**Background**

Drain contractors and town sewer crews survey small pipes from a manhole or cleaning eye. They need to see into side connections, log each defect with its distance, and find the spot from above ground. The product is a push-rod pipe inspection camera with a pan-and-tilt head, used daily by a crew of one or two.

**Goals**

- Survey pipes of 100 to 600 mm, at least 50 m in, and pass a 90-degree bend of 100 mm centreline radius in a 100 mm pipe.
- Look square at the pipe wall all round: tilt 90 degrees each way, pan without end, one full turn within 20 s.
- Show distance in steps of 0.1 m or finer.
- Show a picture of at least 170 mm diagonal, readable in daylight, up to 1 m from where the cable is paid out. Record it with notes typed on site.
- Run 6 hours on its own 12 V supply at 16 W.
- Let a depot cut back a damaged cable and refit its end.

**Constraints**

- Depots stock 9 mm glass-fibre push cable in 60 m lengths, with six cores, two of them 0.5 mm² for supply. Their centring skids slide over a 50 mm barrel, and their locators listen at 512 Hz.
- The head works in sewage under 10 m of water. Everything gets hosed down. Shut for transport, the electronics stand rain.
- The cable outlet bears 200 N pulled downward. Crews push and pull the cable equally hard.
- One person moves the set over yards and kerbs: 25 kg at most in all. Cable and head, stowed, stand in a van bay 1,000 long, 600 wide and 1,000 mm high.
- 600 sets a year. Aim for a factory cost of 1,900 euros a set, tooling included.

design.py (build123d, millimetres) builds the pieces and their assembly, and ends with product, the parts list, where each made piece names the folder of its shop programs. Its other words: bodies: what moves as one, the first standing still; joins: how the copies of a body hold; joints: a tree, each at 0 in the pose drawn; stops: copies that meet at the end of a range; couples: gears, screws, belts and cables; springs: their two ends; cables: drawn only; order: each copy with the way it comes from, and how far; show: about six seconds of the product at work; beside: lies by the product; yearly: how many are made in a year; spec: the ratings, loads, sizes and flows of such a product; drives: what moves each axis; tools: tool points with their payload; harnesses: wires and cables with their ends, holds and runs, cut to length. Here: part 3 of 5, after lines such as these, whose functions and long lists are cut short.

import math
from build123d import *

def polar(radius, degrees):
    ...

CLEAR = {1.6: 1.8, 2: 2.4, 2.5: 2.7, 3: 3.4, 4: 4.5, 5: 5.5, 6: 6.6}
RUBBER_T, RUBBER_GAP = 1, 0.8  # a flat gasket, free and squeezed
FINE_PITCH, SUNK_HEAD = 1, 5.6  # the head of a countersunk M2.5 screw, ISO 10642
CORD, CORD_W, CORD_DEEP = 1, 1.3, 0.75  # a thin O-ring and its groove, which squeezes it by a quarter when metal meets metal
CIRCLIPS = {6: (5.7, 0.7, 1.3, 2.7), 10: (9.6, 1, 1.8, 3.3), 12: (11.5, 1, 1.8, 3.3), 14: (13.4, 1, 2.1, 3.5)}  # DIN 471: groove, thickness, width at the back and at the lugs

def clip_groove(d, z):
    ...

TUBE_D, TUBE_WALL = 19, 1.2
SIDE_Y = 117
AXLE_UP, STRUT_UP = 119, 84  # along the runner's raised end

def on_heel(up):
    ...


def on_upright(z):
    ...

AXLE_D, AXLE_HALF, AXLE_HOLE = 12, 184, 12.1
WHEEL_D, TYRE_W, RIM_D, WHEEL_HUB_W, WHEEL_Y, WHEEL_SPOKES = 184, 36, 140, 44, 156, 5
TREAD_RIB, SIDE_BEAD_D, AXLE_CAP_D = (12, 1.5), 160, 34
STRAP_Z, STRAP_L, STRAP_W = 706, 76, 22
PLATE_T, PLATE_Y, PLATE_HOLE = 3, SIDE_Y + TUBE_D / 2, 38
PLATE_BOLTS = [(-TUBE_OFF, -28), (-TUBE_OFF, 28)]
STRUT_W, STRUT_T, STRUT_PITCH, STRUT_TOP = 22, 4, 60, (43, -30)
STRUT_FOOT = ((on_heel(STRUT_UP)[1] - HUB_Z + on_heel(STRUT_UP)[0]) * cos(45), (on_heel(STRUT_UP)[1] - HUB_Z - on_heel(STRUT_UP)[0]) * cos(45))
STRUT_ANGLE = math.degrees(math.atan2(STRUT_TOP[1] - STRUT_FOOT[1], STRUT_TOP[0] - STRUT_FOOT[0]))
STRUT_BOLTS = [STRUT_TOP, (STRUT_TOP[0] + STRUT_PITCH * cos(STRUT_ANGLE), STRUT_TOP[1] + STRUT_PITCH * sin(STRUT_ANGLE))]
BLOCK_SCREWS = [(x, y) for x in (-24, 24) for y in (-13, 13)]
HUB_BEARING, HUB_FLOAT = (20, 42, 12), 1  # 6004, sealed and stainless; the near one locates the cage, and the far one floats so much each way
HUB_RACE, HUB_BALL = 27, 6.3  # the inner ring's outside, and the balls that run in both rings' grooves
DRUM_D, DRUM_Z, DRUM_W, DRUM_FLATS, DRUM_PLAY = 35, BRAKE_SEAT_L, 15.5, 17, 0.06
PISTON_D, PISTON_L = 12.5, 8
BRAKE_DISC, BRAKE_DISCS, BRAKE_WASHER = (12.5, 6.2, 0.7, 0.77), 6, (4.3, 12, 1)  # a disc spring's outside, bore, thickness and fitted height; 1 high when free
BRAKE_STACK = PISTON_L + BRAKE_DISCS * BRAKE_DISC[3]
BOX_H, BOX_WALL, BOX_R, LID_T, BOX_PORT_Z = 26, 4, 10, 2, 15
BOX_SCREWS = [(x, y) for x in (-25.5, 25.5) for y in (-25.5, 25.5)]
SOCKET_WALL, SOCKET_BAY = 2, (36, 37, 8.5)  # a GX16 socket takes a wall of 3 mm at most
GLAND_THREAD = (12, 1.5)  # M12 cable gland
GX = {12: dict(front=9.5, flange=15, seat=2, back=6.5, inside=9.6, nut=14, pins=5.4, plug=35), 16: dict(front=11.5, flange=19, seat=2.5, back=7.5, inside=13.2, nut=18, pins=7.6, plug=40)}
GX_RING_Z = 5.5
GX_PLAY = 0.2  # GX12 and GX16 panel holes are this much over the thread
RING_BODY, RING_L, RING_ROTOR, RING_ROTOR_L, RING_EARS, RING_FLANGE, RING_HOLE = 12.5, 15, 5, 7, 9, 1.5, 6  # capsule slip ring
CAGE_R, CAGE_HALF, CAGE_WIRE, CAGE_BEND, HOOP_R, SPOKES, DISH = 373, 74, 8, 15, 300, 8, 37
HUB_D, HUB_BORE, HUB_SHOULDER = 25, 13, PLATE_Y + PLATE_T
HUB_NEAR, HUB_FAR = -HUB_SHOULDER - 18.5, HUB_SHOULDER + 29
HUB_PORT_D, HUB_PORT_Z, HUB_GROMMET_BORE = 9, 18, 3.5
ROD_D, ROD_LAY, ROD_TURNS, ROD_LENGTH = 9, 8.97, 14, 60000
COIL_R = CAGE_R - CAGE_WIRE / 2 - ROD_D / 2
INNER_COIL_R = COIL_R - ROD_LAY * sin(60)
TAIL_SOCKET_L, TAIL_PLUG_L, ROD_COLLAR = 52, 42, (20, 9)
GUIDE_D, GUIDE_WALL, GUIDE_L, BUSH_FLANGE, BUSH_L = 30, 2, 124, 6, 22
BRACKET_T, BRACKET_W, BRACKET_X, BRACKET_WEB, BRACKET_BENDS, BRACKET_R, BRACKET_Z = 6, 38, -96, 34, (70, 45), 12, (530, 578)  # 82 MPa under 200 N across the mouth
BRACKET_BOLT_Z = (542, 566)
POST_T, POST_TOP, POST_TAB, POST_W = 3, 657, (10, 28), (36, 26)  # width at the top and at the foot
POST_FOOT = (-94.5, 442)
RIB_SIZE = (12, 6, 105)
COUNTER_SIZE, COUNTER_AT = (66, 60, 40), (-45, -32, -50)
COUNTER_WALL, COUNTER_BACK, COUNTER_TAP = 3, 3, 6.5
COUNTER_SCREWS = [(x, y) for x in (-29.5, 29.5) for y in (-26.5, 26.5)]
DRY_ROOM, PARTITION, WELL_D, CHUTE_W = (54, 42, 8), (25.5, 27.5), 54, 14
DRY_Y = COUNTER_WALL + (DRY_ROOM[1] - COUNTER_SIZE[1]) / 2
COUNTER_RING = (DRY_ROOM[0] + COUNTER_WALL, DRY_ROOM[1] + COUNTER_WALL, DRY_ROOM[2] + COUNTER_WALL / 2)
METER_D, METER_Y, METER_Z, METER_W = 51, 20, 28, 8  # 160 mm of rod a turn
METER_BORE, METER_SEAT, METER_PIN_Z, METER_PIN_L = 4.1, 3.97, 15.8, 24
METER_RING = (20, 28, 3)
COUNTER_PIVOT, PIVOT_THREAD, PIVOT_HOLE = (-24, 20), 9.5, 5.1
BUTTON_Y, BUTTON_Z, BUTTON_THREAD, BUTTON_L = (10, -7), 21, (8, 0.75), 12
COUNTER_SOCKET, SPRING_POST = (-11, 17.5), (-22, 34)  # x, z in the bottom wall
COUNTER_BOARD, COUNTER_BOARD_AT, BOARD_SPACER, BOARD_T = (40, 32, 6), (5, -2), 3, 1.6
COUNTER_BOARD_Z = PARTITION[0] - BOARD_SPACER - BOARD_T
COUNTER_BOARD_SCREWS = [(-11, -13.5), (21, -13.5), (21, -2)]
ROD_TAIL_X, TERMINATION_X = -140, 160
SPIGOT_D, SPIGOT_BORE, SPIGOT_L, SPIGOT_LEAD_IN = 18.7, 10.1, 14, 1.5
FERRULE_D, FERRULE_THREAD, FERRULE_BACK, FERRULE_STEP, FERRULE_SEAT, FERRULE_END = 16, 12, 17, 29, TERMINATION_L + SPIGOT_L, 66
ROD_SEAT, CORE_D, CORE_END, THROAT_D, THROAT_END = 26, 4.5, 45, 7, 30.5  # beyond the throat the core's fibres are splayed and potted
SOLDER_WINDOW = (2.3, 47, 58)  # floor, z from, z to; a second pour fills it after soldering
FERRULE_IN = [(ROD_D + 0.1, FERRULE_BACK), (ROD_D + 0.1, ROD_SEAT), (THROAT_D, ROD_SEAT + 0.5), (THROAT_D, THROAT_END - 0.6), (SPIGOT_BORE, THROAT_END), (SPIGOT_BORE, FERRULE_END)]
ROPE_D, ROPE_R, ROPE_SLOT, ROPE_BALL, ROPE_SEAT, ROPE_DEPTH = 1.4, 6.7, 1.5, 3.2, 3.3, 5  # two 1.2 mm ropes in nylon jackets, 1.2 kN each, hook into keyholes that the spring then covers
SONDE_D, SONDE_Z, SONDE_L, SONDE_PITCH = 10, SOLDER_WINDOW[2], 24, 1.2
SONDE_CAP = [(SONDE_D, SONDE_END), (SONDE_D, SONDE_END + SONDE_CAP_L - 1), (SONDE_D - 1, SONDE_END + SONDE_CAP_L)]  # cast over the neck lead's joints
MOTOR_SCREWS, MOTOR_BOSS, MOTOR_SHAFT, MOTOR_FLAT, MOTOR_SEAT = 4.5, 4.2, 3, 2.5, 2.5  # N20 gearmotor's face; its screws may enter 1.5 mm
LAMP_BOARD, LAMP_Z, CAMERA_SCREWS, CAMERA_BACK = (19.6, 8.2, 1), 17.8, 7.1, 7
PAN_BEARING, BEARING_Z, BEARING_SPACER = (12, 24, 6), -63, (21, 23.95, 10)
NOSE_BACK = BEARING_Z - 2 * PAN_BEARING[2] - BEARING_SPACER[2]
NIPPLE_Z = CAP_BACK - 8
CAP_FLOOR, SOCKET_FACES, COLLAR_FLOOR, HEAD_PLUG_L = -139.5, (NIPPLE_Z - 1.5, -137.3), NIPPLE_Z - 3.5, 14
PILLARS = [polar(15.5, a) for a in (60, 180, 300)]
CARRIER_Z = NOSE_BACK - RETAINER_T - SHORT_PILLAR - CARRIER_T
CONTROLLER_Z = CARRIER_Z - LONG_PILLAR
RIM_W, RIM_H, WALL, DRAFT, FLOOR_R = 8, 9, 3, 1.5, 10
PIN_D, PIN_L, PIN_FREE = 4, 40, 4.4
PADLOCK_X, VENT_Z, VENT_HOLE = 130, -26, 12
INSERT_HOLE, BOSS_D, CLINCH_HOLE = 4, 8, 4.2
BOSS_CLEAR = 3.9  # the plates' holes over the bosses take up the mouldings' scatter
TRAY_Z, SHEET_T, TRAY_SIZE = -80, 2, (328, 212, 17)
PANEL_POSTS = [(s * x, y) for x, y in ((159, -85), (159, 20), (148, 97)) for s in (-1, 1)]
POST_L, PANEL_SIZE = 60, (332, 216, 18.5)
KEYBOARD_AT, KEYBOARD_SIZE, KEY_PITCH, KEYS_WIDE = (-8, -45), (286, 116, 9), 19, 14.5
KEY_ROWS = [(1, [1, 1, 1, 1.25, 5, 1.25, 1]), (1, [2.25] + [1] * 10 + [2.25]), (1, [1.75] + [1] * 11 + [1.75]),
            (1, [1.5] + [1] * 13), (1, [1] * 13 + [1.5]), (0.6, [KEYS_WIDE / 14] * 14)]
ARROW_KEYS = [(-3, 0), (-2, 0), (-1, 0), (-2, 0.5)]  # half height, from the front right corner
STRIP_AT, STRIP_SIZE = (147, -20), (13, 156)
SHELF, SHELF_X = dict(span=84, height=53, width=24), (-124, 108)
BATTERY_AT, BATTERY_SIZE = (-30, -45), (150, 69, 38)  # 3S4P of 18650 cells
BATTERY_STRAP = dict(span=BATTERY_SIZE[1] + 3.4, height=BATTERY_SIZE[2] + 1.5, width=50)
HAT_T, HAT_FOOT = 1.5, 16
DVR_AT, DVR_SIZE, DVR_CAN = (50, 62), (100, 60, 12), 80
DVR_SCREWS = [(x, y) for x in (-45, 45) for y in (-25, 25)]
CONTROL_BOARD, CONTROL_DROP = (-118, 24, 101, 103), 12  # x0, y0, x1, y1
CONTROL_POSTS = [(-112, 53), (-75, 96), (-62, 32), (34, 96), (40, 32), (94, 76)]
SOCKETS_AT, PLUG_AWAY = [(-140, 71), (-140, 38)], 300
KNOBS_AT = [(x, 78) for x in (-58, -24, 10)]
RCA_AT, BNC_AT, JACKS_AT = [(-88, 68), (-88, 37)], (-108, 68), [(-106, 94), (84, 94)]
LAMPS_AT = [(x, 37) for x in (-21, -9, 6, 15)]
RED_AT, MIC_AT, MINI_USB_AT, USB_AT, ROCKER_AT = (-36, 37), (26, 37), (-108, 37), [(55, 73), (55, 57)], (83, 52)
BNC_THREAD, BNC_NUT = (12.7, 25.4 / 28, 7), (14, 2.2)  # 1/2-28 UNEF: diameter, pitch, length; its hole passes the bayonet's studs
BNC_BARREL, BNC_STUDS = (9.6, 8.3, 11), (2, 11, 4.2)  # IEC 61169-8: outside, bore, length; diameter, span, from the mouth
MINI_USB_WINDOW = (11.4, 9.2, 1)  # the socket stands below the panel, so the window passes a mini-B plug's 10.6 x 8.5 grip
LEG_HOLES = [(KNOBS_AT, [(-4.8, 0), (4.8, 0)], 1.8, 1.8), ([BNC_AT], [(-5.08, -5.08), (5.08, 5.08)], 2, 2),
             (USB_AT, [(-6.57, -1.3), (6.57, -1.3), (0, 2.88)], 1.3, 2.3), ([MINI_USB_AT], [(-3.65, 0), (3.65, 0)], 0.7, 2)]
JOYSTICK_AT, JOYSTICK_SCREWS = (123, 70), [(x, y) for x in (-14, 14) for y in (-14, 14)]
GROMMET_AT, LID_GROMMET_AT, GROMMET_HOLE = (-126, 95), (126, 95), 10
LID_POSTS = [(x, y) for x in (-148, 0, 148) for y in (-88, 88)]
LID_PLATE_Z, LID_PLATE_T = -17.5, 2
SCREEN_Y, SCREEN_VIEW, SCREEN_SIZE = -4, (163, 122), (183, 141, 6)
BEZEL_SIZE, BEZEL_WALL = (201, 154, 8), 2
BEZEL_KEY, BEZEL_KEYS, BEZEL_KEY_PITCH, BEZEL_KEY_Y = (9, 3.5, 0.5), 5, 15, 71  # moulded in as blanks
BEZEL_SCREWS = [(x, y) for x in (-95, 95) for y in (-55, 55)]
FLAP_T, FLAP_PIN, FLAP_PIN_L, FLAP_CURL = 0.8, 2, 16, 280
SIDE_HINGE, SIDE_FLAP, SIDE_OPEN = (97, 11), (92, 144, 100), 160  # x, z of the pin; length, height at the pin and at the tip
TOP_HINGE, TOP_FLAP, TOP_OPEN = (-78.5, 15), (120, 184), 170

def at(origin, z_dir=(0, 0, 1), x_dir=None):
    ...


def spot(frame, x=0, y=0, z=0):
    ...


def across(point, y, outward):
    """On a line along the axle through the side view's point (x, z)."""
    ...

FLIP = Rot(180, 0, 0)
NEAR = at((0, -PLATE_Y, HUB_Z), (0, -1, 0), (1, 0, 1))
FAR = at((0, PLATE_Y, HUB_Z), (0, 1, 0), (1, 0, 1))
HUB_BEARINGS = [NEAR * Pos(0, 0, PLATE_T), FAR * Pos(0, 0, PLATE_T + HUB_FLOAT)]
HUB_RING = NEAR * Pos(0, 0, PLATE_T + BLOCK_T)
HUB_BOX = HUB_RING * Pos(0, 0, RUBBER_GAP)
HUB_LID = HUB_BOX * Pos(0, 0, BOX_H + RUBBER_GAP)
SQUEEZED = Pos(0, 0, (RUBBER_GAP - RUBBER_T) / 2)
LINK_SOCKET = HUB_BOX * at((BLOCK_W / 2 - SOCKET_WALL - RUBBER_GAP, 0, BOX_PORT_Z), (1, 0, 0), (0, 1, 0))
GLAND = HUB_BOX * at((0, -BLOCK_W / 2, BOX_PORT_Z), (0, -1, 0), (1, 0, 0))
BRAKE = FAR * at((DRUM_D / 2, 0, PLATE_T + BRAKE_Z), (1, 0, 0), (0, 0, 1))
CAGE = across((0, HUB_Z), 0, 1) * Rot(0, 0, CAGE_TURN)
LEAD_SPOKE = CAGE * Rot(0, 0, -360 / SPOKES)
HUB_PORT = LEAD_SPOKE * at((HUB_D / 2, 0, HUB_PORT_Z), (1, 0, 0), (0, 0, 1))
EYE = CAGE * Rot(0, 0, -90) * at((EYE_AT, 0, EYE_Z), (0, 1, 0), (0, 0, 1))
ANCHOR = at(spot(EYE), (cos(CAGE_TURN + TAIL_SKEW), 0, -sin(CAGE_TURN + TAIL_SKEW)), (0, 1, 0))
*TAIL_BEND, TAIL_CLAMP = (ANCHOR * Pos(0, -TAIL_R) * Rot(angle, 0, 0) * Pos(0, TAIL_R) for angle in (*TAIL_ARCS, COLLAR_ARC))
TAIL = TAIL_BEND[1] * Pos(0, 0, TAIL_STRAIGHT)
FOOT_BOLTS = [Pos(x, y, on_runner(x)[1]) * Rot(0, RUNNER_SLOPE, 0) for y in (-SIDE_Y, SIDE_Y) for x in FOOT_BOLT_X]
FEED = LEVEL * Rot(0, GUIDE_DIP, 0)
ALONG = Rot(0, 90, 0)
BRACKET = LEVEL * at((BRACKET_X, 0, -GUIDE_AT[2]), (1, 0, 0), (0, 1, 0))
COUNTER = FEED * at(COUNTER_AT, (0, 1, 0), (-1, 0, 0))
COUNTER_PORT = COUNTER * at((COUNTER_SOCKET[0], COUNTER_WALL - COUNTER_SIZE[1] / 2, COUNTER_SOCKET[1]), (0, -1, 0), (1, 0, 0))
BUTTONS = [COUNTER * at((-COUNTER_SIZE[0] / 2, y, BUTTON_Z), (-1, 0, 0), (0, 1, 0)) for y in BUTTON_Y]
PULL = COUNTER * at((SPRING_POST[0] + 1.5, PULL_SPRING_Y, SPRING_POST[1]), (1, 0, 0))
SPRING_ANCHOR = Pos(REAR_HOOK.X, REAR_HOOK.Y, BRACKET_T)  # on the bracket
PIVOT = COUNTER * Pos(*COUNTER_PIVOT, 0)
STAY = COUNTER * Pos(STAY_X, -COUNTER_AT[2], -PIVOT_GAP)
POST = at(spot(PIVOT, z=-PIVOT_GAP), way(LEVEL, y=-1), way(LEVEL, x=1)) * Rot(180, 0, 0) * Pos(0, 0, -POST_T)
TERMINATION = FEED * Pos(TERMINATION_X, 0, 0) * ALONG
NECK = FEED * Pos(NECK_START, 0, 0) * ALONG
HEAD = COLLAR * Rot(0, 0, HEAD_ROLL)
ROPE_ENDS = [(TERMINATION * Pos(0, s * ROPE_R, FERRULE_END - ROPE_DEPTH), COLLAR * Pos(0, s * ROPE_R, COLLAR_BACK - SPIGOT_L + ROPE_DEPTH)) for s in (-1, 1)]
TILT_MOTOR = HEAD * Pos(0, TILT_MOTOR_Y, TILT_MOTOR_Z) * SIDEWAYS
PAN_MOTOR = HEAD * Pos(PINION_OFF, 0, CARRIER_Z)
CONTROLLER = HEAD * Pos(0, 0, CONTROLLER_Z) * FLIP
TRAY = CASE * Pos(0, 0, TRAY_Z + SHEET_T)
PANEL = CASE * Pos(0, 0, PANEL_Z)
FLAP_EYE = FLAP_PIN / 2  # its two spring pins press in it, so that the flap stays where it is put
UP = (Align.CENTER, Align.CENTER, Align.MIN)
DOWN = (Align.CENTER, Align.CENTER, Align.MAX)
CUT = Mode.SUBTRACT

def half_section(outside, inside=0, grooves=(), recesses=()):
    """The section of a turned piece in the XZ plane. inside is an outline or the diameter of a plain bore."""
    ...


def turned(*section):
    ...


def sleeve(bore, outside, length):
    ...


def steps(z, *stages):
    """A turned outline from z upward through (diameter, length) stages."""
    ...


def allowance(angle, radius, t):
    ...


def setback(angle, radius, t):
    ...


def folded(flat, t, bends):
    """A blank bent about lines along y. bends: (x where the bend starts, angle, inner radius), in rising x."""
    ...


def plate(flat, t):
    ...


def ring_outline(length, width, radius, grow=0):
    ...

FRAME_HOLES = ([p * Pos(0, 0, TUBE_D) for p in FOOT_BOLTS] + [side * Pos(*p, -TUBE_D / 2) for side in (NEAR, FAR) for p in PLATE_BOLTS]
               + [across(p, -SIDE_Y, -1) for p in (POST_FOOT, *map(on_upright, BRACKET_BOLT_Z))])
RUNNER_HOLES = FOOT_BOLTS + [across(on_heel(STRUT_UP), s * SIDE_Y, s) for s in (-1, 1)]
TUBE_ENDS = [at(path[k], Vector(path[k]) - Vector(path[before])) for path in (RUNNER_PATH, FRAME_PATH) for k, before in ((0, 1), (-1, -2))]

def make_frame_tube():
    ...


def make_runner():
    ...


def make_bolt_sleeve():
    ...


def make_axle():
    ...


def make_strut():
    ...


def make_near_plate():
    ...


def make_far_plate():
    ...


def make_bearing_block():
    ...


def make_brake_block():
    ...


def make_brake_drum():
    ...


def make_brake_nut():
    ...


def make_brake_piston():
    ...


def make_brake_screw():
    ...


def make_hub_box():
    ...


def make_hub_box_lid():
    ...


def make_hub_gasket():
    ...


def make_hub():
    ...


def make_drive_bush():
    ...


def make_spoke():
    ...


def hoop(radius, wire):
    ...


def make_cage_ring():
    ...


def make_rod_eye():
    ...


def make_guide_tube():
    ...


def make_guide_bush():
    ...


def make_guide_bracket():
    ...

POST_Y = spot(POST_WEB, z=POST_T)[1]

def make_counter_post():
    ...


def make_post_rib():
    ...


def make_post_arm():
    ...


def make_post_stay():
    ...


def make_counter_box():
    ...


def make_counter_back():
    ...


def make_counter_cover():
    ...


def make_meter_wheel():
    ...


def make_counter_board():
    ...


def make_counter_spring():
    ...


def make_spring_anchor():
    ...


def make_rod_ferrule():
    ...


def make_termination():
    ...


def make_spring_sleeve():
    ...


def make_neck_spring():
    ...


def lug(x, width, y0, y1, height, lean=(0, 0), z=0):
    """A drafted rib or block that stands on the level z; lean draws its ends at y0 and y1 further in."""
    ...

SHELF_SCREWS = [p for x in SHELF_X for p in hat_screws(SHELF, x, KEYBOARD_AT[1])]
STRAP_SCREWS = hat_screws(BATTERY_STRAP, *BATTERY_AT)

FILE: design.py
TRAY_SCREWS = SHELF_SCREWS + STRAP_SCREWS + [(DVR_AT[0] + x, DVR_AT[1] + y) for x, y in DVR_SCREWS]


def tray_flat():
    with BuildSketch() as flat:
        RectangleRounded(*TRAY_SIZE)
        with Locations(*PANEL_POSTS):
            Circle(BOSS_CLEAR / 2, mode=CUT)
        with Locations(*TRAY_SCREWS):
            Circle(CLINCH_HOLE / 2, mode=CUT)
    return flat.sketch


def make_tray():
    return plate(tray_flat(), SHEET_T)


def hat_blank(span, height, width):
    """Flat and bends of a hat-shaped bracket; x starts at the tip of one foot."""
    corner, arc = setback(90, HAT_T, HAT_T), allowance(90, HAT_T, HAT_T)
    foot, x, bends = HAT_FOOT - HAT_T, 0, []
    for straight, angle in ((foot, 90), (height - 2 * corner, -90), (span - 2 * corner, -90), (height - 2 * corner, 90)):
        bends.append((x + straight, angle, HAT_T))
        x += straight + arc
    with BuildSketch() as flat:
        RectangleRounded(x + foot, width, 2, align=(Align.MIN, Align.CENTER))
        with Locations((6, 0), (x + foot - 6, 0)):
            Circle(4 / 2, mode=CUT)
    return flat.sketch, HAT_T, bends


def make_keyboard_bracket():
    return folded(*hat_blank(**SHELF))


def make_battery_strap():
    return folded(*hat_blank(**BATTERY_STRAP))


def panel_flat():
    with BuildSketch() as flat:
        RectangleRounded(*PANEL_SIZE)
        for d, places in ((CLEAR[3], PANEL_POSTS), (CLINCH_HOLE, CONTROL_POSTS), (16 + GX_PLAY, SOCKETS_AT), (7.5, KNOBS_AT), (9, RCA_AT), (BNC_THREAD[0] + 0.3, [BNC_AT]), (11.5, JACKS_AT),
                          (3.3, LAMPS_AT), (13.5, [RED_AT]), (4.5, [MIC_AT]), (GROMMET_HOLE, [GROMMET_AT]), (25, [JOYSTICK_AT]),
                          (CLEAR[2.5], [(JOYSTICK_AT[0] + x, JOYSTICK_AT[1] + y) for x, y in JOYSTICK_SCREWS])):
            with Locations(*places):
                Circle(d / 2, mode=CUT)
        for size, places in (((KEYBOARD_SIZE[0] + 0.8, KEYBOARD_SIZE[1] + 0.8, 5), [KEYBOARD_AT]), ((14, 6.6, 0.5), USB_AT), (MINI_USB_WINDOW, [MINI_USB_AT]),
                             ((14, 20, 0.5), [ROCKER_AT]), ((7, 16, 1), [STRIP_AT])):
            with Locations(*places):
                RectangleRounded(*size, mode=CUT)
    return flat.sketch


def make_panel():
    return plate(panel_flat(), SHEET_T)


def control_board_flat():
    x0, y0, x1, y1 = CONTROL_BOARD
    with BuildSketch() as flat:
        with Locations((x0, y0)):
            RectangleRounded(x1 - x0, y1 - y0, 3, align=Align.MIN)
        with Locations(*CONTROL_POSTS):
            Circle(3.2 / 2, mode=CUT)
    return flat.sketch


def make_control_board():
    with BuildPart() as board:
        with BuildSketch():
            add(control_board_flat())
            for parts, legs, width, length in LEG_HOLES:
                with Locations(*parts), Locations(*legs):
                    if length > width:
                        SlotOverall(length, width, rotation=90, mode=CUT)
                    else:
                        Circle(width / 2, mode=CUT)
        extrude(amount=BOARD_T)
    return board.part


def lid_plate_flat():
    with BuildSketch() as flat:
        RectangleRounded(*PANEL_SIZE)
        with Locations(*LID_POSTS):
            Circle(BOSS_CLEAR / 2, mode=CUT)
        with Locations(LID_GROMMET_AT):
            Circle(GROMMET_HOLE / 2, mode=CUT)
        with Locations((0, SCREEN_Y)):
            RectangleRounded(SCREEN_VIEW[0] + 5, SCREEN_VIEW[1] + 5, 1, mode=CUT)
            with Locations(*BEZEL_SCREWS):
                Circle(2.6 / 2, mode=CUT)
    return flat.sketch


def make_lid_plate():
    return plate(lid_plate_flat(), LID_PLATE_T)


# The outer end of each flap pin, on the bezel; z runs along the pin
BEZEL_PINS = ([at((s * SIDE_HINGE[0], k * (SIDE_FLAP[1] / 2 + 3.3), SIDE_HINGE[1]), (0, -k, 0)) for s in (1, -1) for k in (-1, 1)]
              + [at((k * (TOP_FLAP[1] / 2 + 3.3), *TOP_HINGE), (-k, 0, 0)) for k in (-1, 1)])


def bezel_moulding():
    width, height, depth = BEZEL_SIZE
    with BuildPart() as bezel:
        with BuildSketch():
            RectangleRounded(width, height, 3)
        extrude(amount=depth, taper=DRAFT)
        for k in (-1, 1):
            add(lug(k * (TOP_FLAP[1] / 2 + 1.8), 3, TOP_HINGE[0] - 3.2, TOP_HINGE[0] + 4, TOP_HINGE[1] + 2.4))
        with BuildSketch():
            RectangleRounded(width - 2 * BEZEL_WALL, height - 2 * BEZEL_WALL, 1)
        extrude(amount=depth - BEZEL_WALL, taper=DRAFT, mode=CUT)
        for grow, mode in ((2 * BEZEL_WALL, Mode.ADD), (0, CUT)):  # the window's bevel
            with BuildSketch():
                Rectangle(SCREEN_VIEW[0] + grow, SCREEN_VIEW[1] + grow)
            with BuildSketch(Plane.XY.offset(depth)):
                Rectangle(SCREEN_VIEW[0] + grow + 7, SCREEN_VIEW[1] + grow + 7)
            loft(ruled=True, mode=mode)
        with BuildSketch(Plane((0, BEZEL_KEY_Y, depth))):
            with GridLocations(BEZEL_KEY_PITCH, 0, BEZEL_KEYS, 1):
                SlotOverall(*BEZEL_KEY[:2])
        extrude(amount=BEZEL_KEY[2], taper=20)
        with Locations(*BEZEL_SCREWS):
            Cone(2.3, 2.4, depth - 1, align=UP)
            Cylinder(1.7 / 2, depth - 1.5, align=UP, mode=CUT)
        for s in (-1, 1):
            for y in (-SIDE_FLAP[1] / 2 - 3.3, SIDE_FLAP[1] / 2 + 0.3):
                add(lug(s * SIDE_HINGE[0], 5.6, y, y + 3, SIDE_HINGE[1] + 2.8 - depth, z=depth))
    return bezel.part


def make_bezel():
    with BuildPart() as bezel:
        add(bezel_moulding())
        with Locations(*BEZEL_PINS):
            Cylinder(FLAP_EYE, FLAP_PIN_L, align=UP, mode=CUT)
    return bezel.part


FLAP_BENDS = [(0, FLAP_CURL, FLAP_EYE)]
CURL_L = allowance(FLAP_CURL, FLAP_EYE, FLAP_T)


def side_flap_flat(hand):
    length, root, tip = SIDE_FLAP
    with BuildSketch() as flat:
        Polygon((CURL_L, root / 2), (-4, root / 2), (-length, tip - root / 2), (-length, -root / 2), (10 - length, -root / 2), (10 - length, -root / 2 - 4),
                (-22, -root / 2 - 4), (-14, -root / 2), (CURL_L, -root / 2), align=None)
        fillet(flat.vertices().filter_by(lambda v: v.X < -10), 1.5)
        if hand < 0:
            mirror(about=Plane.XZ, mode=Mode.REPLACE)
    return flat.sketch


def make_left_flap():
    return folded(side_flap_flat(1), FLAP_T, FLAP_BENDS)


def make_right_flap():
    return folded(side_flap_flat(-1), FLAP_T, FLAP_BENDS)


def top_flap_flat():
    with BuildSketch() as flat:
        with Locations((CURL_L, 0)):
            Rectangle(TOP_FLAP[0] + CURL_L, TOP_FLAP[1], align=(Align.MAX, Align.CENTER))
        fillet(flat.vertices().group_by(Axis.X)[0], 1.5)
    return flat.sketch


def make_top_flap():
    return folded(top_flap_flat(), FLAP_T, FLAP_BENDS)


# ---- Standard parts
CAP_HEADS = {1.6: (3, 1.6, 1.5), 2: (3.8, 2, 1.5), 2.5: (4.5, 2.5, 2), 3: (5.5, 3, 2.5), 4: (7, 4, 3)}  # ISO 4762: diameter, height, key
BUTTON_HEADS = {2.5: (4.7, 1.3, 1.5), 3: (5.7, 1.65, 2), 5: (9.5, 2.75, 3), 6: (10.5, 3.3, 4)}  # ISO 7380


def shank(d, length):
    return [(0.76 * d, -length), (d, 0.12 * d - length), (d, 0)]


def hexagon(flats, z):
    with BuildSketch(Plane.XY.offset(z)) as outline:
        RegularPolygon(flats / 2, 6, major_radius=False)
    return outline.sketch


def socket_screw(outline, key, depth):
    with BuildPart() as screw:
        revolve(half_section(outline), Axis.Z)
        extrude(hexagon(key, outline[-1][1]), -depth, mode=CUT)
    return screw.part


def make_cap_screw(d, length):
    head, height, key = CAP_HEADS[d]
    return socket_screw(shank(d, length) + [(head, 0), (head, 0.9 * height), (0.92 * head, height)], key, 0.55 * height)


def make_button_screw(d, length):
    head, height, key = BUTTON_HEADS[d]
    return socket_screw(shank(d, length) + [(head, 0), (head, 0.15 * height), (0.8 * head, 0.65 * height), (0.48 * head, height)], key, 0.6 * height)


def make_sunk_screw():
    """M2.5 x 8."""
    return socket_screw(shank(2.5, 8)[:2] + [(2.5, (2.5 - SUNK_HEAD) / 2), (SUNK_HEAD, 0)], 1.5, 1.1)


def make_shoulder_screw():
    return socket_screw(shank(5, PIVOT_THREAD) + steps(0, (6, 4), (10, 4.5)), 3, 2.5)


def cross_screw(outline, cross):
    with BuildPart() as screw:
        revolve(half_section(outline), Axis.Z)
        with Locations((0, 0, outline[-1][1])), PolarLocations(0, 2, angular_range=180):
            Box(cross, cross / 4, cross / 2, align=DOWN, mode=CUT)
    return screw.part


def make_tapping_screw():
    return cross_screw([(0.5, -9.5), (2.2, -7.8), (2.2, 0), (4.2, 0), (4.2, 1), (2.8, 1.8)], 2)


def make_camera_screw():
    return cross_screw(shank(1.6, 4) + [(3.2, 0), (3.2, 0.6), (2, 1.3)], 1.6)


def make_hex_bolt(length):
    with BuildPart() as bolt:
        revolve(half_section(shank(6, length)), Axis.Z)
        extrude(hexagon(10, 0), 4)
    return bolt.part


def make_nut(d, flats, height, collar=0):
    with BuildPart() as nut:
        extrude(hexagon(flats, 0), height)
        if collar:
            revolve(half_section([(9.4, height), (8, height + collar)]), Axis.Z)
        Hole(d / 2)
    return nut.part


def make_dome_nut():
    with BuildPart() as nut:
        Cylinder(9.5 / 2, 12, align=UP)
        fillet(nut.edges().sort_by(Axis.Z)[-1], 4.5)
        extrude(hexagon(10, 0), 4.8)
        Cylinder(6 / 2, 7.2, align=UP, mode=CUT)
    return nut.part


def make_pillar(d, flats, length):
    """A male-female hexagon standoff, its stud pointing down."""
    with BuildPart() as pillar:
        extrude(hexagon(flats, 0), length)
        revolve(half_section(shank(d, 6)), Axis.Z)
        with Locations((0, 0, length)):
            Cylinder(d / 2, 7, align=DOWN, mode=CUT)
    return pillar.part


def make_spring_pin(d, length):
    """A coiled pin, nearly as its holes squeeze it."""
    return sleeve(0.75 * d, d + 0.04, length)


def make_hub_bearing_inner(play=0):
    bore, outside, width = HUB_BEARING
    with BuildPart() as ring:
        add(sleeve(bore, HUB_RACE + play, width))
        with Locations((0, 0, width / 2)):
            Torus((bore + outside) / 4, (HUB_BALL + play) / 2)
    return ring.part


def make_hub_bearing_outer():
    with BuildPart() as ring:
        add(sleeve(*HUB_BEARING))
        add(make_hub_bearing_inner(0.1), mode=CUT)
    return ring.part


def make_circlip(d):
    groove, thickness, back, lugs = CIRCLIPS[d]
    with BuildPart() as clip:
        with BuildSketch():
            Circle(groove / 2 + lugs)
            Rectangle(d, 2 * lugs + 1, align=(Align.MIN, Align.CENTER), mode=Mode.INTERSECT)
            Circle(groove / 2 + back)
            Circle(groove / 2, mode=CUT)
            Rectangle(d, 1, align=(Align.MIN, Align.CENTER), mode=CUT)
        extrude(amount=thickness)
    return clip.part


def make_disc_spring(outside, bore, thickness, height):
    """As it is fitted, its rim on z = 0."""
    return turned([(outside, 0), (outside, thickness)], [(bore, height - thickness), (bore, height)])


def make_o_ring(bore, cord):
    return hoop((bore + cord) / 2, cord)


def make_laid_ring(ring):
    """A thin O-ring, as it lies in a groove that is not round."""
    path = ring_outline(*ring).wire()
    with BuildPart() as seal:
        with BuildSketch(Plane(path @ 0, z_dir=path % 0)):
            Circle(CORD / 2)
        sweep(path=path)
    return seal.part


# ---- Bought units
def make_rod_coil():
    """Two layers of turns, sprung outward against the spokes."""
    with BuildPart() as coil:
        with BuildSketch(Plane.XZ):
            for radius, turns in ((COIL_R, ROD_TURNS), (INNER_COIL_R, ROD_TURNS - 1)):
                with Locations((radius, 0)), GridLocations(0, ROD_LAY, 1, turns):
                    Circle(ROD_D / 2)
            with Locations(((COIL_R + INNER_COIL_R) / 2, 0)):
                Rectangle(COIL_R - INNER_COIL_R, (ROD_TURNS - 2) * ROD_LAY + 3)
        revolve(axis=Axis.Z)
    return coil.part


def make_rod_tail():
    start, stop = TAIL_BEND
    with BuildPart() as tail:
        with BuildLine() as path:
            ThreePointArc(spot(start), spot(ANCHOR), spot(stop))
            Line(spot(stop), spot(TAIL, z=20))
        with BuildSketch(start):
            Circle(ROD_D / 2)
        sweep(path=path.wire())
    return tail.part


def make_rod_collar():
    """One of two halves, clamped on the rod behind the eye, where they take the pull when all 60 m are out"""
    with BuildPart() as collar:
        add(sleeve(ROD_D, *ROD_COLLAR))
        split(bisect_by=Plane.YZ.offset(0.5))
    return collar.part


def make_rod_end():
    return turned(steps(ROD_TAIL_X, (ROD_D, TERMINATION_X + ROD_SEAT - ROD_TAIL_X), (CORE_D, CORE_END - ROD_SEAT)))


def make_potting():
    return turned(FERRULE_IN[1:-1] + [(SPIGOT_BORE, CORE_END)], CORE_D)


def make_joint_potting():
    """It fills the chamber round the rod's soldered cores, and the window up to the ferrule's skin."""
    floor, start, stop = SOLDER_WINDOW
    with BuildPart() as resin:
        with BuildSketch(Plane.XY.offset(start)):
            Circle(FERRULE_D / 2)
            split(bisect_by=Plane.YZ.offset(floor))
        extrude(amount=stop - start)
        with Locations((0, 0, CORE_END)):
            Cylinder(SPIGOT_BORE / 2, stop - CORE_END, align=UP)
    return resin.part


def make_tail_socket():
    with BuildPart() as socket:
        revolve(half_section(steps(0, (13, 10), (17, 8), (15, 6), (18, TAIL_SOCKET_L - 24))), Axis.Z)
        Cylinder((ROD_D + 0.1) / 2, 20, align=UP, mode=CUT)
        with Locations((0, 0, TAIL_SOCKET_L)):
            Cylinder(GX[16]["inside"] / 2, 8, align=DOWN, mode=CUT)
    return socket.part


def make_tail_plug():
    return turned(steps(-8, (GX[16]["inside"], 8), (18.5, 10), (16, 14)) + [(11, 28), (11, TAIL_PLUG_L - 8)])


def make_wheel_centre():
    """Its spokes are ridged outside, and cored from the frame's side."""
    with BuildPart() as spoke:
        for radius, half in ((10, 16), (RIM_D / 2 - 3, 7)):
            with BuildSketch(Plane.YZ.offset(radius)):
                Polygon((-half, -11), (half, -11), (half, 9), (half / 3, 14), (-half / 3, 14), (-half, 9), align=None)
        loft(ruled=True)
        with BuildSketch():
            Polygon((22, -9.5), (RIM_D / 2 - 7, -4.5), (RIM_D / 2 - 7, 4.5), (22, 9.5), align=None)
        extrude(amount=-TYRE_W, mode=CUT)
    with BuildPart() as wheel:
        with BuildSketch():
            Circle(RIM_D / 2)
            Circle(RIM_D / 2 - 5, mode=CUT)
        extrude(amount=TYRE_W / 2 - 2, both=True)
        with PolarLocations(0, WHEEL_SPOKES, 40):
            add(spoke.part)
        Cylinder(18, WHEEL_HUB_W)
        Hole((AXLE_D + 0.3) / 2)
    return wheel.part


def make_tyre():
    with BuildPart() as tyre:
        with BuildSketch(Plane.XZ) as section:
            with Locations((RIM_D / 2, 0)):
                Rectangle((WHEEL_D - RIM_D) / 2 - TREAD_RIB[1], TYRE_W, align=(Align.MIN, Align.CENTER))
            fillet(section.vertices().group_by(Axis.X)[-1], 7)
            chamfer(section.vertices().group_by(Axis.X)[0], 2)
            with Locations((WHEEL_D / 2, 0)):
                RectangleRounded(3 * TREAD_RIB[1], TREAD_RIB[0], 1, align=(Align.MAX, Align.CENTER))
            with Locations((SIDE_BEAD_D / 2, 0)), GridLocations(0, TYRE_W, 1, 2):
                Rectangle(1.5, 1.5, mode=CUT)
        revolve(axis=Axis.Z)
    return tyre.part


def make_axle_cap():
    with BuildPart() as cap:
        revolve(half_section([(AXLE_CAP_D, 0), (AXLE_CAP_D, 6), (AXLE_CAP_D - 5, 8.5)], steps(0, (AXLE_D - 0.06, 6.5), (0, 2))), Axis.Z)
        with Locations(Pos(0, 0, 8.5) * Rot(0, 0, 25)):
            Box(22, 2.5, 1.2, align=DOWN, mode=CUT)
    return cap.part


def make_tube_plug():
    return turned(steps(-4, (TUBE_D - 2 * TUBE_WALL + 0.2, 4), (TUBE_D - 0.4, 1.5)) + [(TUBE_D - 3, 2.5)], steps(-4, (13, 4), (0, 2.5)))


def make_strap():
    with BuildPart() as strap:
        with BuildSketch():
            SlotOverall(STRAP_L, TUBE_D + 6)
            SlotOverall(STRAP_L - 6, TUBE_D, mode=CUT)
        extrude(amount=STRAP_W / 2, both=True)
    return strap.part


def make_slip_ring():
    with BuildPart() as capsule:
        with BuildSketch():
            SlotOverall(2 * RING_EARS + 6, 10, rotation=90)
            with Locations((0, RING_EARS), (0, -RING_EARS)):
                Circle(2.2 / 2, mode=CUT)
        extrude(amount=RING_FLANGE)
        Cylinder(RING_BODY / 2, RING_L, align=UP)
        Cylinder(RING_ROTOR / 2 + 0.03, 10, align=UP, mode=CUT)
    return capsule.part


def make_slip_ring_rotor():
    return turned(steps(-RING_ROTOR_L, (RING_ROTOR, RING_ROTOR_L + 10)))


def make_gx_socket(d, pins):
    size = GX[d]
    with BuildPart() as socket:
        revolve(half_section(steps(-size["back"], (d, size["back"] - size["seat"]), (size["flange"], size["seat"]), (d, size["front"]))), Axis.Z)
        with BuildSketch(Plane.XY.offset(1)):
            Circle(size["inside"] / 2)
        extrude(amount=size["front"], mode=CUT)
        with PolarLocations(size["pins"] / 2, pins):
            Cylinder(0.5, 7, align=UP)
    return socket.part


def make_gx_plug(d):
    """Ring, body and cable clamp, in the socket's coordinates."""
    front, top = GX[d]["front"], GX[d]["plug"]
    with BuildPart() as plug:
        revolve(half_section(steps(GX_RING_Z, (d + 3, 8), (d + 1, top - 22)) + [(d - 3, top - 6), (d - 3, top)], [(d, GX_RING_Z), (d, front), (0, front), (0, top)]), Axis.Z)
        with Locations((0, 0, top - 3)):
            Box(d + 2, 5, 4)
    return plug.part


def make_gland():
    with BuildPart() as gland:
        revolve(half_section(steps(-8, (GLAND_THREAD[0], 15), (14.5, 8)) + [(9, 19)]), Axis.Z)
        extrude(hexagon(15, 0), 4)
        Hole(4.2 / 2)
    return gland.part


def make_green_button():
    return turned(steps(-BUTTON_L, (6.5, 5), (BUTTON_THREAD[0], 7), (12, 2), (9, 2)) + [(6, 5.2)])


def motor_shaft_section(grow=0):
    with BuildSketch() as section:
        Circle(MOTOR_SHAFT / 2 + grow)
        with Locations((0, MOTOR_FLAT - MOTOR_SHAFT / 2 + grow)):
            Rectangle(MOTOR_SHAFT, 1, align=(Align.CENTER, Align.MIN), mode=CUT)
    return section.sketch


def make_gearmotor():
    """N20, its two screws along y."""
    with BuildPart() as motor:
        Box(10, 12, 9, align=DOWN)
        with BuildSketch(Plane.XY.offset(-9)):
            Circle(6)
            Rectangle(10, 12, mode=Mode.INTERSECT)
        extrude(amount=-15)
        Cylinder(2.5, 25, align=DOWN)
        Cylinder(2, 0.8, align=UP)
        Cylinder(MOTOR_SHAFT / 2 + 0.03, 8, mode=CUT)
        with Locations((0, MOTOR_SCREWS), (0, -MOTOR_SCREWS)):
            Cylinder(1.6 / 2, 2, align=DOWN, mode=CUT)
    return motor.part


def make_gearmotor_shaft():
    with BuildPart() as shaft:
        revolve(half_section(steps(-4, (MOTOR_SHAFT, 6))), Axis.Z)
        extrude(motor_shaft_section(), 10)
    return shaft.part


def make_hall_switch():
    with BuildPart() as switch:
        Box(4, 3, 1.5, align=UP)
        chamfer(switch.edges().group_by(Axis.Z)[-1].filter_by(Axis.Y), 0.6)
    return switch.part


def make_camera():
    """Sensor board, lens holder with two tapped ears, and lens; z = 0 is the ears' seating face."""
    with BuildPart() as camera:
        with BuildSketch():
            SlotOverall(2 * CAMERA_SCREWS + 3.6, 3.6, rotation=90)
            with Locations((0, CAMERA_SCREWS), (0, -CAMERA_SCREWS)):
                Circle(1.6 / 2, mode=CUT)
        extrude(amount=-3)
        Box(9, 9, LAMP_Z - CAMERA_BACK, align=DOWN)
        with Locations((0, 0, CAMERA_BACK - LAMP_Z)):
            Box(10, 12, 2, align=UP)
        revolve(half_section(steps(0, (8, 1.15), (6.8, 0.45)) + [(4, 2)]), Axis.Z)
    return camera.part


def make_head_socket():
    outer, inner = SOCKET_FACES
    return turned([(18, outer), (18, NIPPLE_Z), (14, NIPPLE_Z), (14, inner - 0.2), (13.6, inner)], 0, [clip_groove(14, CAP_FLOOR - 0.1)])


def pin_block(outline, reach):
    """Six spring pins, one on each contact ring; they are pressed in by 1 as fitted."""
    with BuildPart() as block:
        revolve(half_section(outline), Axis.Z)
        with Locations(*[polar(1.2 * k, 144 * k) for k in range(6)]):
            Cylinder(0.4, reach, align=UP)
    return block.part


def make_contact_block():
    return pin_block(steps(0, (14, 5)), CONTROLLER_Z - BOARD_T - SOCKET_FACES[1])


def make_head_plug():
    return pin_block(steps(-HEAD_PLUG_L, (10, HEAD_PLUG_L), (15, 1.3)), SOCKET_FACES[0] - COLLAR_FLOOR)


def make_keyboard():
    with BuildPart() as keyboard:
        with BuildSketch():
            RectangleRounded(*KEYBOARD_SIZE[:2], 4.6)
        extrude(amount=KEYBOARD_SIZE[2])
        with BuildSketch(Plane.XY.offset(KEYBOARD_SIZE[2])):
            y = -sum(depth for depth, _ in KEY_ROWS) * KEY_PITCH / 2
            with Locations(*[((KEYS_WIDE / 2 + column) * KEY_PITCH + 1.5, y + row * (KEY_PITCH - 2) + 1.5) for column, row in ARROW_KEYS]):
                Rectangle(KEY_PITCH - 3, KEY_PITCH / 2 - 2, align=Align.MIN)
            for depth, widths in KEY_ROWS:
                x = -KEYS_WIDE * KEY_PITCH / 2
                for width in widths:
                    with Locations((x + 1.5, y + 1.5)):
                        Rectangle(width * KEY_PITCH - 3, depth * KEY_PITCH - 3, align=Align.MIN)
                    x += width * KEY_PITCH
                y += depth * KEY_PITCH
        extrude(amount=2.5)
    return keyboard.part


def make_key_strip():
    with BuildPart() as strip:
        Box(*STRIP_SIZE, 4, align=UP)
        with GridLocations(0, 17, 1, 9):
            Box(9, 13, 5.5, align=UP)
        Box(6, 14, 5, align=DOWN)
    return strip.part


def make_battery():
    with BuildPart() as battery:
        Box(*BATTERY_SIZE, align=UP)
        fillet(battery.edges().filter_by(Axis.X), 6)
    return battery.part


def make_recorder_module():
    with BuildPart() as module:
        Box(*DVR_SIZE[:2], HAT_T, align=UP)
        Box(DVR_CAN, DVR_SIZE[1] - 4, DVR_SIZE[2], align=UP)
        with Locations(*DVR_SCREWS):
            Hole(CLEAR[3] / 2)
    return module.part


def make_screen():
    """Panel with its driver on the back; z = 0 lies on the back of the lid plate."""
    with BuildPart() as screen:
        Box(*SCREEN_SIZE, align=DOWN)
        Box(SCREEN_VIEW[0] + 3, SCREEN_VIEW[1] + 3, LID_PLATE_T - 0.2, align=UP)
        Box(90, 60, 18, align=DOWN)
        with Locations(*BEZEL_SCREWS):
            Box(9, 10, 2, align=DOWN)
            Hole(2.6 / 2)
    return screen.part


def make_joystick():
    with BuildPart() as base:
        Box(34, 34, 22, align=DOWN)
        revolve(half_section([(24.6, 0), (24.6, 4), (22, 5), (23.5, 6.5), (19.5, 7.8), (20.5, 9.3), (16.5, 10.4), (16.5, 11.3), (15, 12)]), Axis.Z)
        with Locations((0, 0, 6)):
            Sphere(5.05, mode=CUT)
            Cone(3, 6.5, 6, align=UP, mode=CUT)
        with Locations(*JOYSTICK_SCREWS):
            Cylinder(2.5 / 2, 6, align=DOWN, mode=CUT)
    return base.part


def make_joystick_lever():
    with BuildPart() as lever:
        Sphere(5)
        revolve(half_section([(4, 0), (4, 9), (7, 11), (8, 17), (12, 23), (11, 25.5), (6, 27)]), Axis.Z)
    return lever.part


PANEL_FACE = CONTROL_DROP + SHEET_T  # parts on the control board stand on z = 0 and reach through the panel


def make_round_socket(base, d, proud, bore):
    top = PANEL_FACE + proud
    return turned(steps(0, (base, 9), (d, top - 9)), [(0, 0), (0, top - 8), (bore, top - 8), (bore, top)])


def make_power_socket():
    with BuildPart() as socket:
        add(make_round_socket(12, 11, 1.5, 5.7))
        Cylinder(2 / 2, PANEL_FACE + 0.5, align=UP)
    return socket.part

def make_video_socket():
    """Its shoulder bears under the panel, where the nut clamps it."""
    (d, _, length), (outside, bore, barrel), (stud, span, below) = BNC_THREAD, BNC_BARREL, BNC_STUDS
    top = CONTROL_DROP + length + barrel
    with BuildPart() as socket:
        Box(14.6, 15, CONTROL_DROP, align=UP)
        revolve(half_section(steps(CONTROL_DROP, (d, length), (outside, barrel))), Axis.Z)
        with Locations(at((0, 0, top - below), (0, 1, 0))):
            Cylinder(stud / 2, span)
        add(Pos(0, 0, top) * FLIP * turned(steps(0, (bore, 8.5)), steps(0, (0, 3.3), (2.1, 5.2))), mode=CUT)
    return socket.part


def make_usb_socket(width, height, length):
    with BuildPart() as socket:
        Box(width, height, length, align=UP)
        with BuildSketch(Plane.XY.offset(length)):
            Rectangle(width - 0.7, height - 0.6)
            with Locations((0, 0.18 * height)):
                Rectangle(width - 2.2, 0.3 * height, mode=CUT)
        extrude(amount=-1.5 * height, mode=CUT)
    return socket.part


def make_rocker():
    with BuildPart() as rocker:
        Box(13.4, 19.4, PANEL_FACE + 1.5, align=UP)
        with Locations(Pos(0, 0, PANEL_FACE + 1) * Rot(10, 0, 0)):
            Box(10, 15, 5)
    return rocker.part


def make_potentiometer():
    with BuildPart() as pot:
        with Locations((0, 0.8)):
            Box(9.5, 11.4, 10, align=UP)
        Cylinder(7 / 2, PANEL_FACE, align=UP)
        with Locations((0, 0, 4)):
            Cylinder(6.06 / 2, PANEL_FACE, align=UP, mode=CUT)
    return pot.part


def make_knob(skirt):
    with BuildPart() as knob:
        revolve(half_section([(skirt, 0), (skirt, 3), (16, 4), (15, 13), (13, 14)], [(6, 0), (6, 10), (0, 10), (0, 14)]), Axis.Z)
        with Locations((0, 0, 4.5)), PolarLocations(8.4, 10):
            Cylinder(1.3, 10, align=UP, mode=CUT)
        with Locations((0, 4, 14)):
            Box(1, 6, 1, mode=CUT)
    return knob.part


def make_grommet(hole, sheet, lip, bore):
    return turned(steps(-lip, (hole + 2 * lip, lip), (hole, sheet), (hole + 2 * lip, lip)), bore)


def make_hub_grommet():
    return turned([(HUB_PORT_D - 0.6, -4)] + steps(-3.2, (HUB_PORT_D + 0.4, 3.2), (12, 1.5)), HUB_GROMMET_BORE)


def make_vent():
    return turned([(VENT_HOLE - 1, -6), (VENT_HOLE + 0.8, -WALL - 0.1)] + steps(-WALL - 0.1, (VENT_HOLE - 0.1, WALL + 0.1), (28, 5)) + [(24, 8)], steps(-6, (9.5, 6), (0, 7), (5, 1)))


if __name__ == "__main__":
    bolt_16, bolt_30, bolt_35 = make_hex_bolt(16), make_hex_bolt(30), make_hex_bolt(35)
    lock_nut, gx_nut, insert = make_nut(6, 10, 5.2, 1.8), make_nut(16, GX[16]["nut"], 2), turned(steps(-4, (INSERT_HOLE, 4)), 3)
    wheels = [across(on_heel(AXLE_UP), s * WHEEL_Y, s) for s in (-1, 1)]
    plates = [(NEAR, 1), (FAR, -1)]
    strut_feet = [side * Pos(STRUT_FOOT[0], s * STRUT_FOOT[1]) for side, s in plates]
    strut_tops = [side * Pos(x, s * y) for side, s in plates for x, y in STRUT_BOLTS]
    plate_bolts = [side * Pos(p) for side, _ in plates for p in PLATE_BOLTS]
    bracket_bolts = [across(on_upright(z), -PLATE_Y, -1) for z in BRACKET_BOLT_Z]
    slip_rings = [HUB_RING, HEAD * Pos(0, 0, CARRIER_Z) * FLIP]
    motors = [PAN_MOTOR, TILT_MOTOR]
    pan_bearings = [HEAD * Pos(0, 0, z) for z in (BEARING_Z - PAN_BEARING[2], NOSE_BACK)]

    def each(piece, places):
        return [place * piece for place in places]

    def on(frame, points, z=0, turn=Location()):
        return [frame * Pos(x, y, z) * turn for x, y in points]

    def hat_place(hat, x, y):
        return TRAY * Pos(x, y - hat["span"] / 2 - HAT_FOOT) * Rot(0, 0, 90)

    assembly = Compound(children=[
        Location() * make_frame_tube(),  # Frame tube-1
        Location() * make_runner(),  # Runner-1
        *each(make_bolt_sleeve(), [p * Pos(0, 0, -TUBE_D / 2) for p in RUNNER_HOLES + FRAME_HOLES]),  # Bolt sleeve
        *each(make_tube_plug(), TUBE_ENDS),  # Tube plug
        *each(make_button_screw(6, 45), [p * Pos(0, 0, -TUBE_D / 2) * FLIP for p in FOOT_BOLTS]),  # Runner bolt
        *each(sleeve(6.1, 11.8, 1.6), [p * Pos(0, 0, 1.5 * TUBE_D) for p in FOOT_BOLTS]),  # Washer
        *each(make_dome_nut(), [p * Pos(0, 0, 1.5 * TUBE_D + 1.6) for p in FOOT_BOLTS]),  # Dome nut
        across(on_heel(AXLE_UP), 0, 1) * make_axle(),  # Axle-1
        *each(sleeve(12.3, 18, 7), [across(on_heel(AXLE_UP), s * (PLATE_Y + 0.1), s) for s in (-1, 1)]),  # Wheel spacer
        *each(make_wheel_centre(), wheels),  # Wheel
        *each(make_tyre(), wheels),  # Tyre
        *each(make_axle_cap(), [w * Pos(0, 0, WHEEL_HUB_W / 2 + 0.3) for w in wheels]),  # Axle cap
        NEAR * make_near_plate(),  # Near plate-1
        FAR * make_far_plate(),  # Far plate-1
        *each(make_strut(), [foot * Pos(0, 0, PLATE_T) * Rot(0, 0, s * STRUT_ANGLE) for foot, s in zip(strut_feet, (1, -1))]),  # Strut
        *each(sleeve(6.4, 14, PLATE_T), strut_feet),  # Strut spacer
        *each(bolt_30, [p * Pos(0, 0, PLATE_T) for p in plate_bolts] + [across(POST_FOOT, -PLATE_Y, -1)]),  # Frame bolt
        *each(bolt_35, bracket_bolts),  # Bracket bolt
        *each(bolt_16, [p * Pos(0, 0, PLATE_T + STRUT_T) for p in strut_tops] + [across(POST_FOOT, POST_Y + POST_T, 1)]),  # Short bolt
        *each(bolt_35, [p * Pos(0, 0, PLATE_T + STRUT_T) for p in strut_feet]),  # Strut bolt
        *each(lock_nut, [p * Pos(0, 0, -TUBE_D) * FLIP for p in plate_bolts + strut_feet] + [p * FLIP for p in strut_tops]),  # Lock nut
        *each(lock_nut, [p * Pos(0, 0, -TUBE_D - BRACKET_T) * FLIP for p in bracket_bolts]),  # Lock nut
        Pos(on_upright(STRAP_Z)[0] + 21 - STRAP_L / 2, -SIDE_Y, STRAP_Z) * make_strap(),  # Transport strap-1

        NEAR * Pos(0, 0, PLATE_T) * make_bearing_block(),  # Bearing block-1
        FAR * Pos(0, 0, PLATE_T) * make_brake_block(),  # Brake block-1
        *each(make_cap_screw(4, 10), on(NEAR, BLOCK_SCREWS, 0, FLIP) + on(FAR, BLOCK_SCREWS, 0, FLIP)),  # Block screw
        *each(make_hub_bearing_outer(), HUB_BEARINGS),  # Hub bearing outer
        *each(make_hub_bearing_inner(), HUB_BEARINGS),  # Hub bearing inner
        BRAKE * make_brake_piston(),  # Brake piston-1
        *each(make_disc_spring(*BRAKE_DISC), [BRAKE * Pos(0, 0, PISTON_L + k * BRAKE_DISC[3]) * turn for k in range(1, BRAKE_DISCS, 2) for turn in (FLIP, Location())]),  # Brake spring
        BRAKE * Pos(0, 0, BRAKE_STACK) * sleeve(*BRAKE_WASHER),  # Brake washer-1
        BRAKE * make_brake_nut(),  # Brake nut-1
        BRAKE * Pos(0, 0, BRAKE_STACK + BRAKE_WASHER[2]) * make_brake_screw(),  # Brake screw-1
        HUB_BOX * make_hub_box(),  # Hub box-1
        *each(make_hub_gasket(), [HUB_RING * SQUEEZED, HUB_BOX * Pos(0, 0, BOX_H) * SQUEEZED]),  # Hub gasket
        HUB_LID * make_hub_box_lid(),  # Hub box lid-1
        *each(make_button_screw(3, 35), on(HUB_LID, BOX_SCREWS, LID_T)),  # Hub box screw
        *each(make_slip_ring(), slip_rings),  # Slip ring
        *each(make_slip_ring_rotor(), slip_rings),  # Slip ring rotor
        *each(make_cap_screw(2, 4), [ring * Pos(0, s * RING_EARS, RING_FLANGE) for ring in slip_rings for s in (-1, 1)]),  # Slip ring screw
        LINK_SOCKET * make_gx_socket(16, 6),  # Link socket-1
        LINK_SOCKET * SQUEEZED * sleeve(16, GX[16]["flange"], RUBBER_T),  # Socket seal-1
        LINK_SOCKET * Pos(0, 0, RUBBER_GAP + SOCKET_WALL) * gx_nut,  # Socket nut-1
        GLAND * make_gland(),  # Gland-1

        LEAD_SPOKE * make_hub(),  # Hub-1
        HUB_PORT * make_hub_grommet(),  # Hub grommet-1
        LEAD_SPOKE * Pos(0, 0, HUB_SHOULDER + DRUM_Z) * make_brake_drum(),  # Brake drum-1
        CAGE * Pos(0, 0, HUB_NEAR) * make_drive_bush(),  # Drive bush-1
        *each(make_spoke(), [CAGE * Rot(0, 0, -360 * k / SPOKES) for k in range(SPOKES)]),  # Spoke
        CAGE * Pos(0, 0, -CAGE_HALF) * make_cage_ring(),  # Cage ring-1
        EYE * make_rod_eye(),  # Rod eye-1
        CAGE * make_rod_coil(),  # Rod coil-1
        Location() * make_rod_tail(),  # Rod tail-1
        *each(make_rod_collar(), [TAIL_CLAMP * Pos(0, 0, -ROD_COLLAR[1] / 2) * Rot(0, 0, a) for a in (90, -90)]),  # Rod collar
        TAIL * make_tail_socket(),  # Tail socket-1
        TAIL * Pos(0, 0, TAIL_SOCKET_L) * make_tail_plug(),  # Tail plug-1

        FEED * make_guide_tube(),  # Guide tube-1
        *each(make_guide_bush(), [FEED * ALONG, FEED * Pos(-GUIDE_L - 2 * BUSH_FLANGE, 0, 0) * ALONG * FLIP]),  # Guide bush
        BRACKET * make_guide_bracket(),  # Guide bracket-1
        POST * make_counter_post(),  # Counter post-1
        Pos(POST_FOOT[0] - 5, POST_Y - RIB_SIZE[1] / 2, POST_FOOT[1] + 18) * make_post_rib(),  # Post rib-1
        across(POST_FOOT, POST_Y, -1) * make_post_arm(),  # Post arm-1
        STAY * make_post_stay(),  # Post stay-1
        STAY * Pos(0, 0, -POST_T) * FLIP * make_button_screw(5, 12),  # Stay screw-1
        PIVOT * FLIP * make_shoulder_screw(),  # Pivot screw-1
        PIVOT * Pos(0, 0, -0.85) * sleeve(6.2, 14, 0.8),  # Pivot washer-1
        COUNTER * make_counter_box(),  # Counter box-1
        COUNTER * Pos(0, DRY_Y, COUNTER_BACK + CORD_DEEP / 2) * make_laid_ring(COUNTER_RING),  # Counter seal-1
        COUNTER * make_counter_back(),  # Counter back-1
        *each(make_sunk_screw(), on(COUNTER, COUNTER_SCREWS, 0, FLIP)),  # Back screw
        COUNTER * Pos(0, 0, COUNTER_SIZE[2]) * make_counter_cover(),  # Counter cover-1
        *each(make_button_screw(2.5, 6), on(COUNTER, COUNTER_SCREWS, COUNTER_SIZE[2] + LID_T) + on(PANEL * Pos(JOYSTICK_AT), JOYSTICK_SCREWS, SHEET_T)
              + on(CONTROLLER, PILLARS, BOARD_T)),  # Small screw
        COUNTER * Pos(0, METER_Y, METER_PIN_Z) * turned(steps(0, (PIN_D, METER_PIN_L))),  # Meter pin-1
        COUNTER * Pos(0, METER_Y) * make_meter_wheel(),  # Meter wheel-1
        COUNTER * Pos(0, METER_Y, METER_Z) * sleeve(*METER_RING),  # Meter magnet-1
        COUNTER * Pos(0, 0, COUNTER_BOARD_Z) * make_counter_board(),  # Counter board-1
        *each(sleeve(2.7, 5, BOARD_SPACER), on(COUNTER, COUNTER_BOARD_SCREWS, PARTITION[0], FLIP)),  # Board spacer
        *each(make_button_screw(2.5, 10), on(COUNTER, COUNTER_BOARD_SCREWS, COUNTER_BOARD_Z, FLIP)),  # Counter board screw
        *each(make_green_button(), BUTTONS),  # Green button
        COUNTER_PORT * make_gx_socket(12, 4),  # Counter socket-1
        COUNTER_PORT * Pos(0, 0, COUNTER_WALL) * make_nut(12, GX[12]["nut"], 2),  # Counter socket nut-1
        COUNTER_PORT * make_gx_plug(12),  # Counter plug-1
        COUNTER * at((SPRING_POST[0], -COUNTER_SIZE[1] / 2 - 7.2, SPRING_POST[1]), (0, -1, 0)) * make_cap_screw(3, 12),  # Spring post-1
        PULL * make_counter_spring(),  # Counter spring-1
        BRACKET * SPRING_ANCHOR * make_spring_anchor(),  # Spring anchor-1

        FEED * ALONG * make_rod_end(),  # Rod end-1
        TERMINATION * make_rod_ferrule(),  # Rod ferrule-1
        TERMINATION * make_potting(),  # Potting-1
        TERMINATION * make_joint_potting(),  # Joint potting-1
        TERMINATION * turned(SONDE_CAP),  # Lead potting-1
        TERMINATION * make_termination(),  # Termination-1
        TERMINATION * make_spring_sleeve(),  # Spring sleeve-1
        TERMINATION * turned(steps(SONDE_Z, (SONDE_D, SONDE_L))),  # Sonde-1
        *each(Sphere(ROPE_BALL / 2), [p for rope in ROPE_ENDS for p in rope]),  # Rope ball
        NECK * make_neck_spring(),  # Neck spring-1
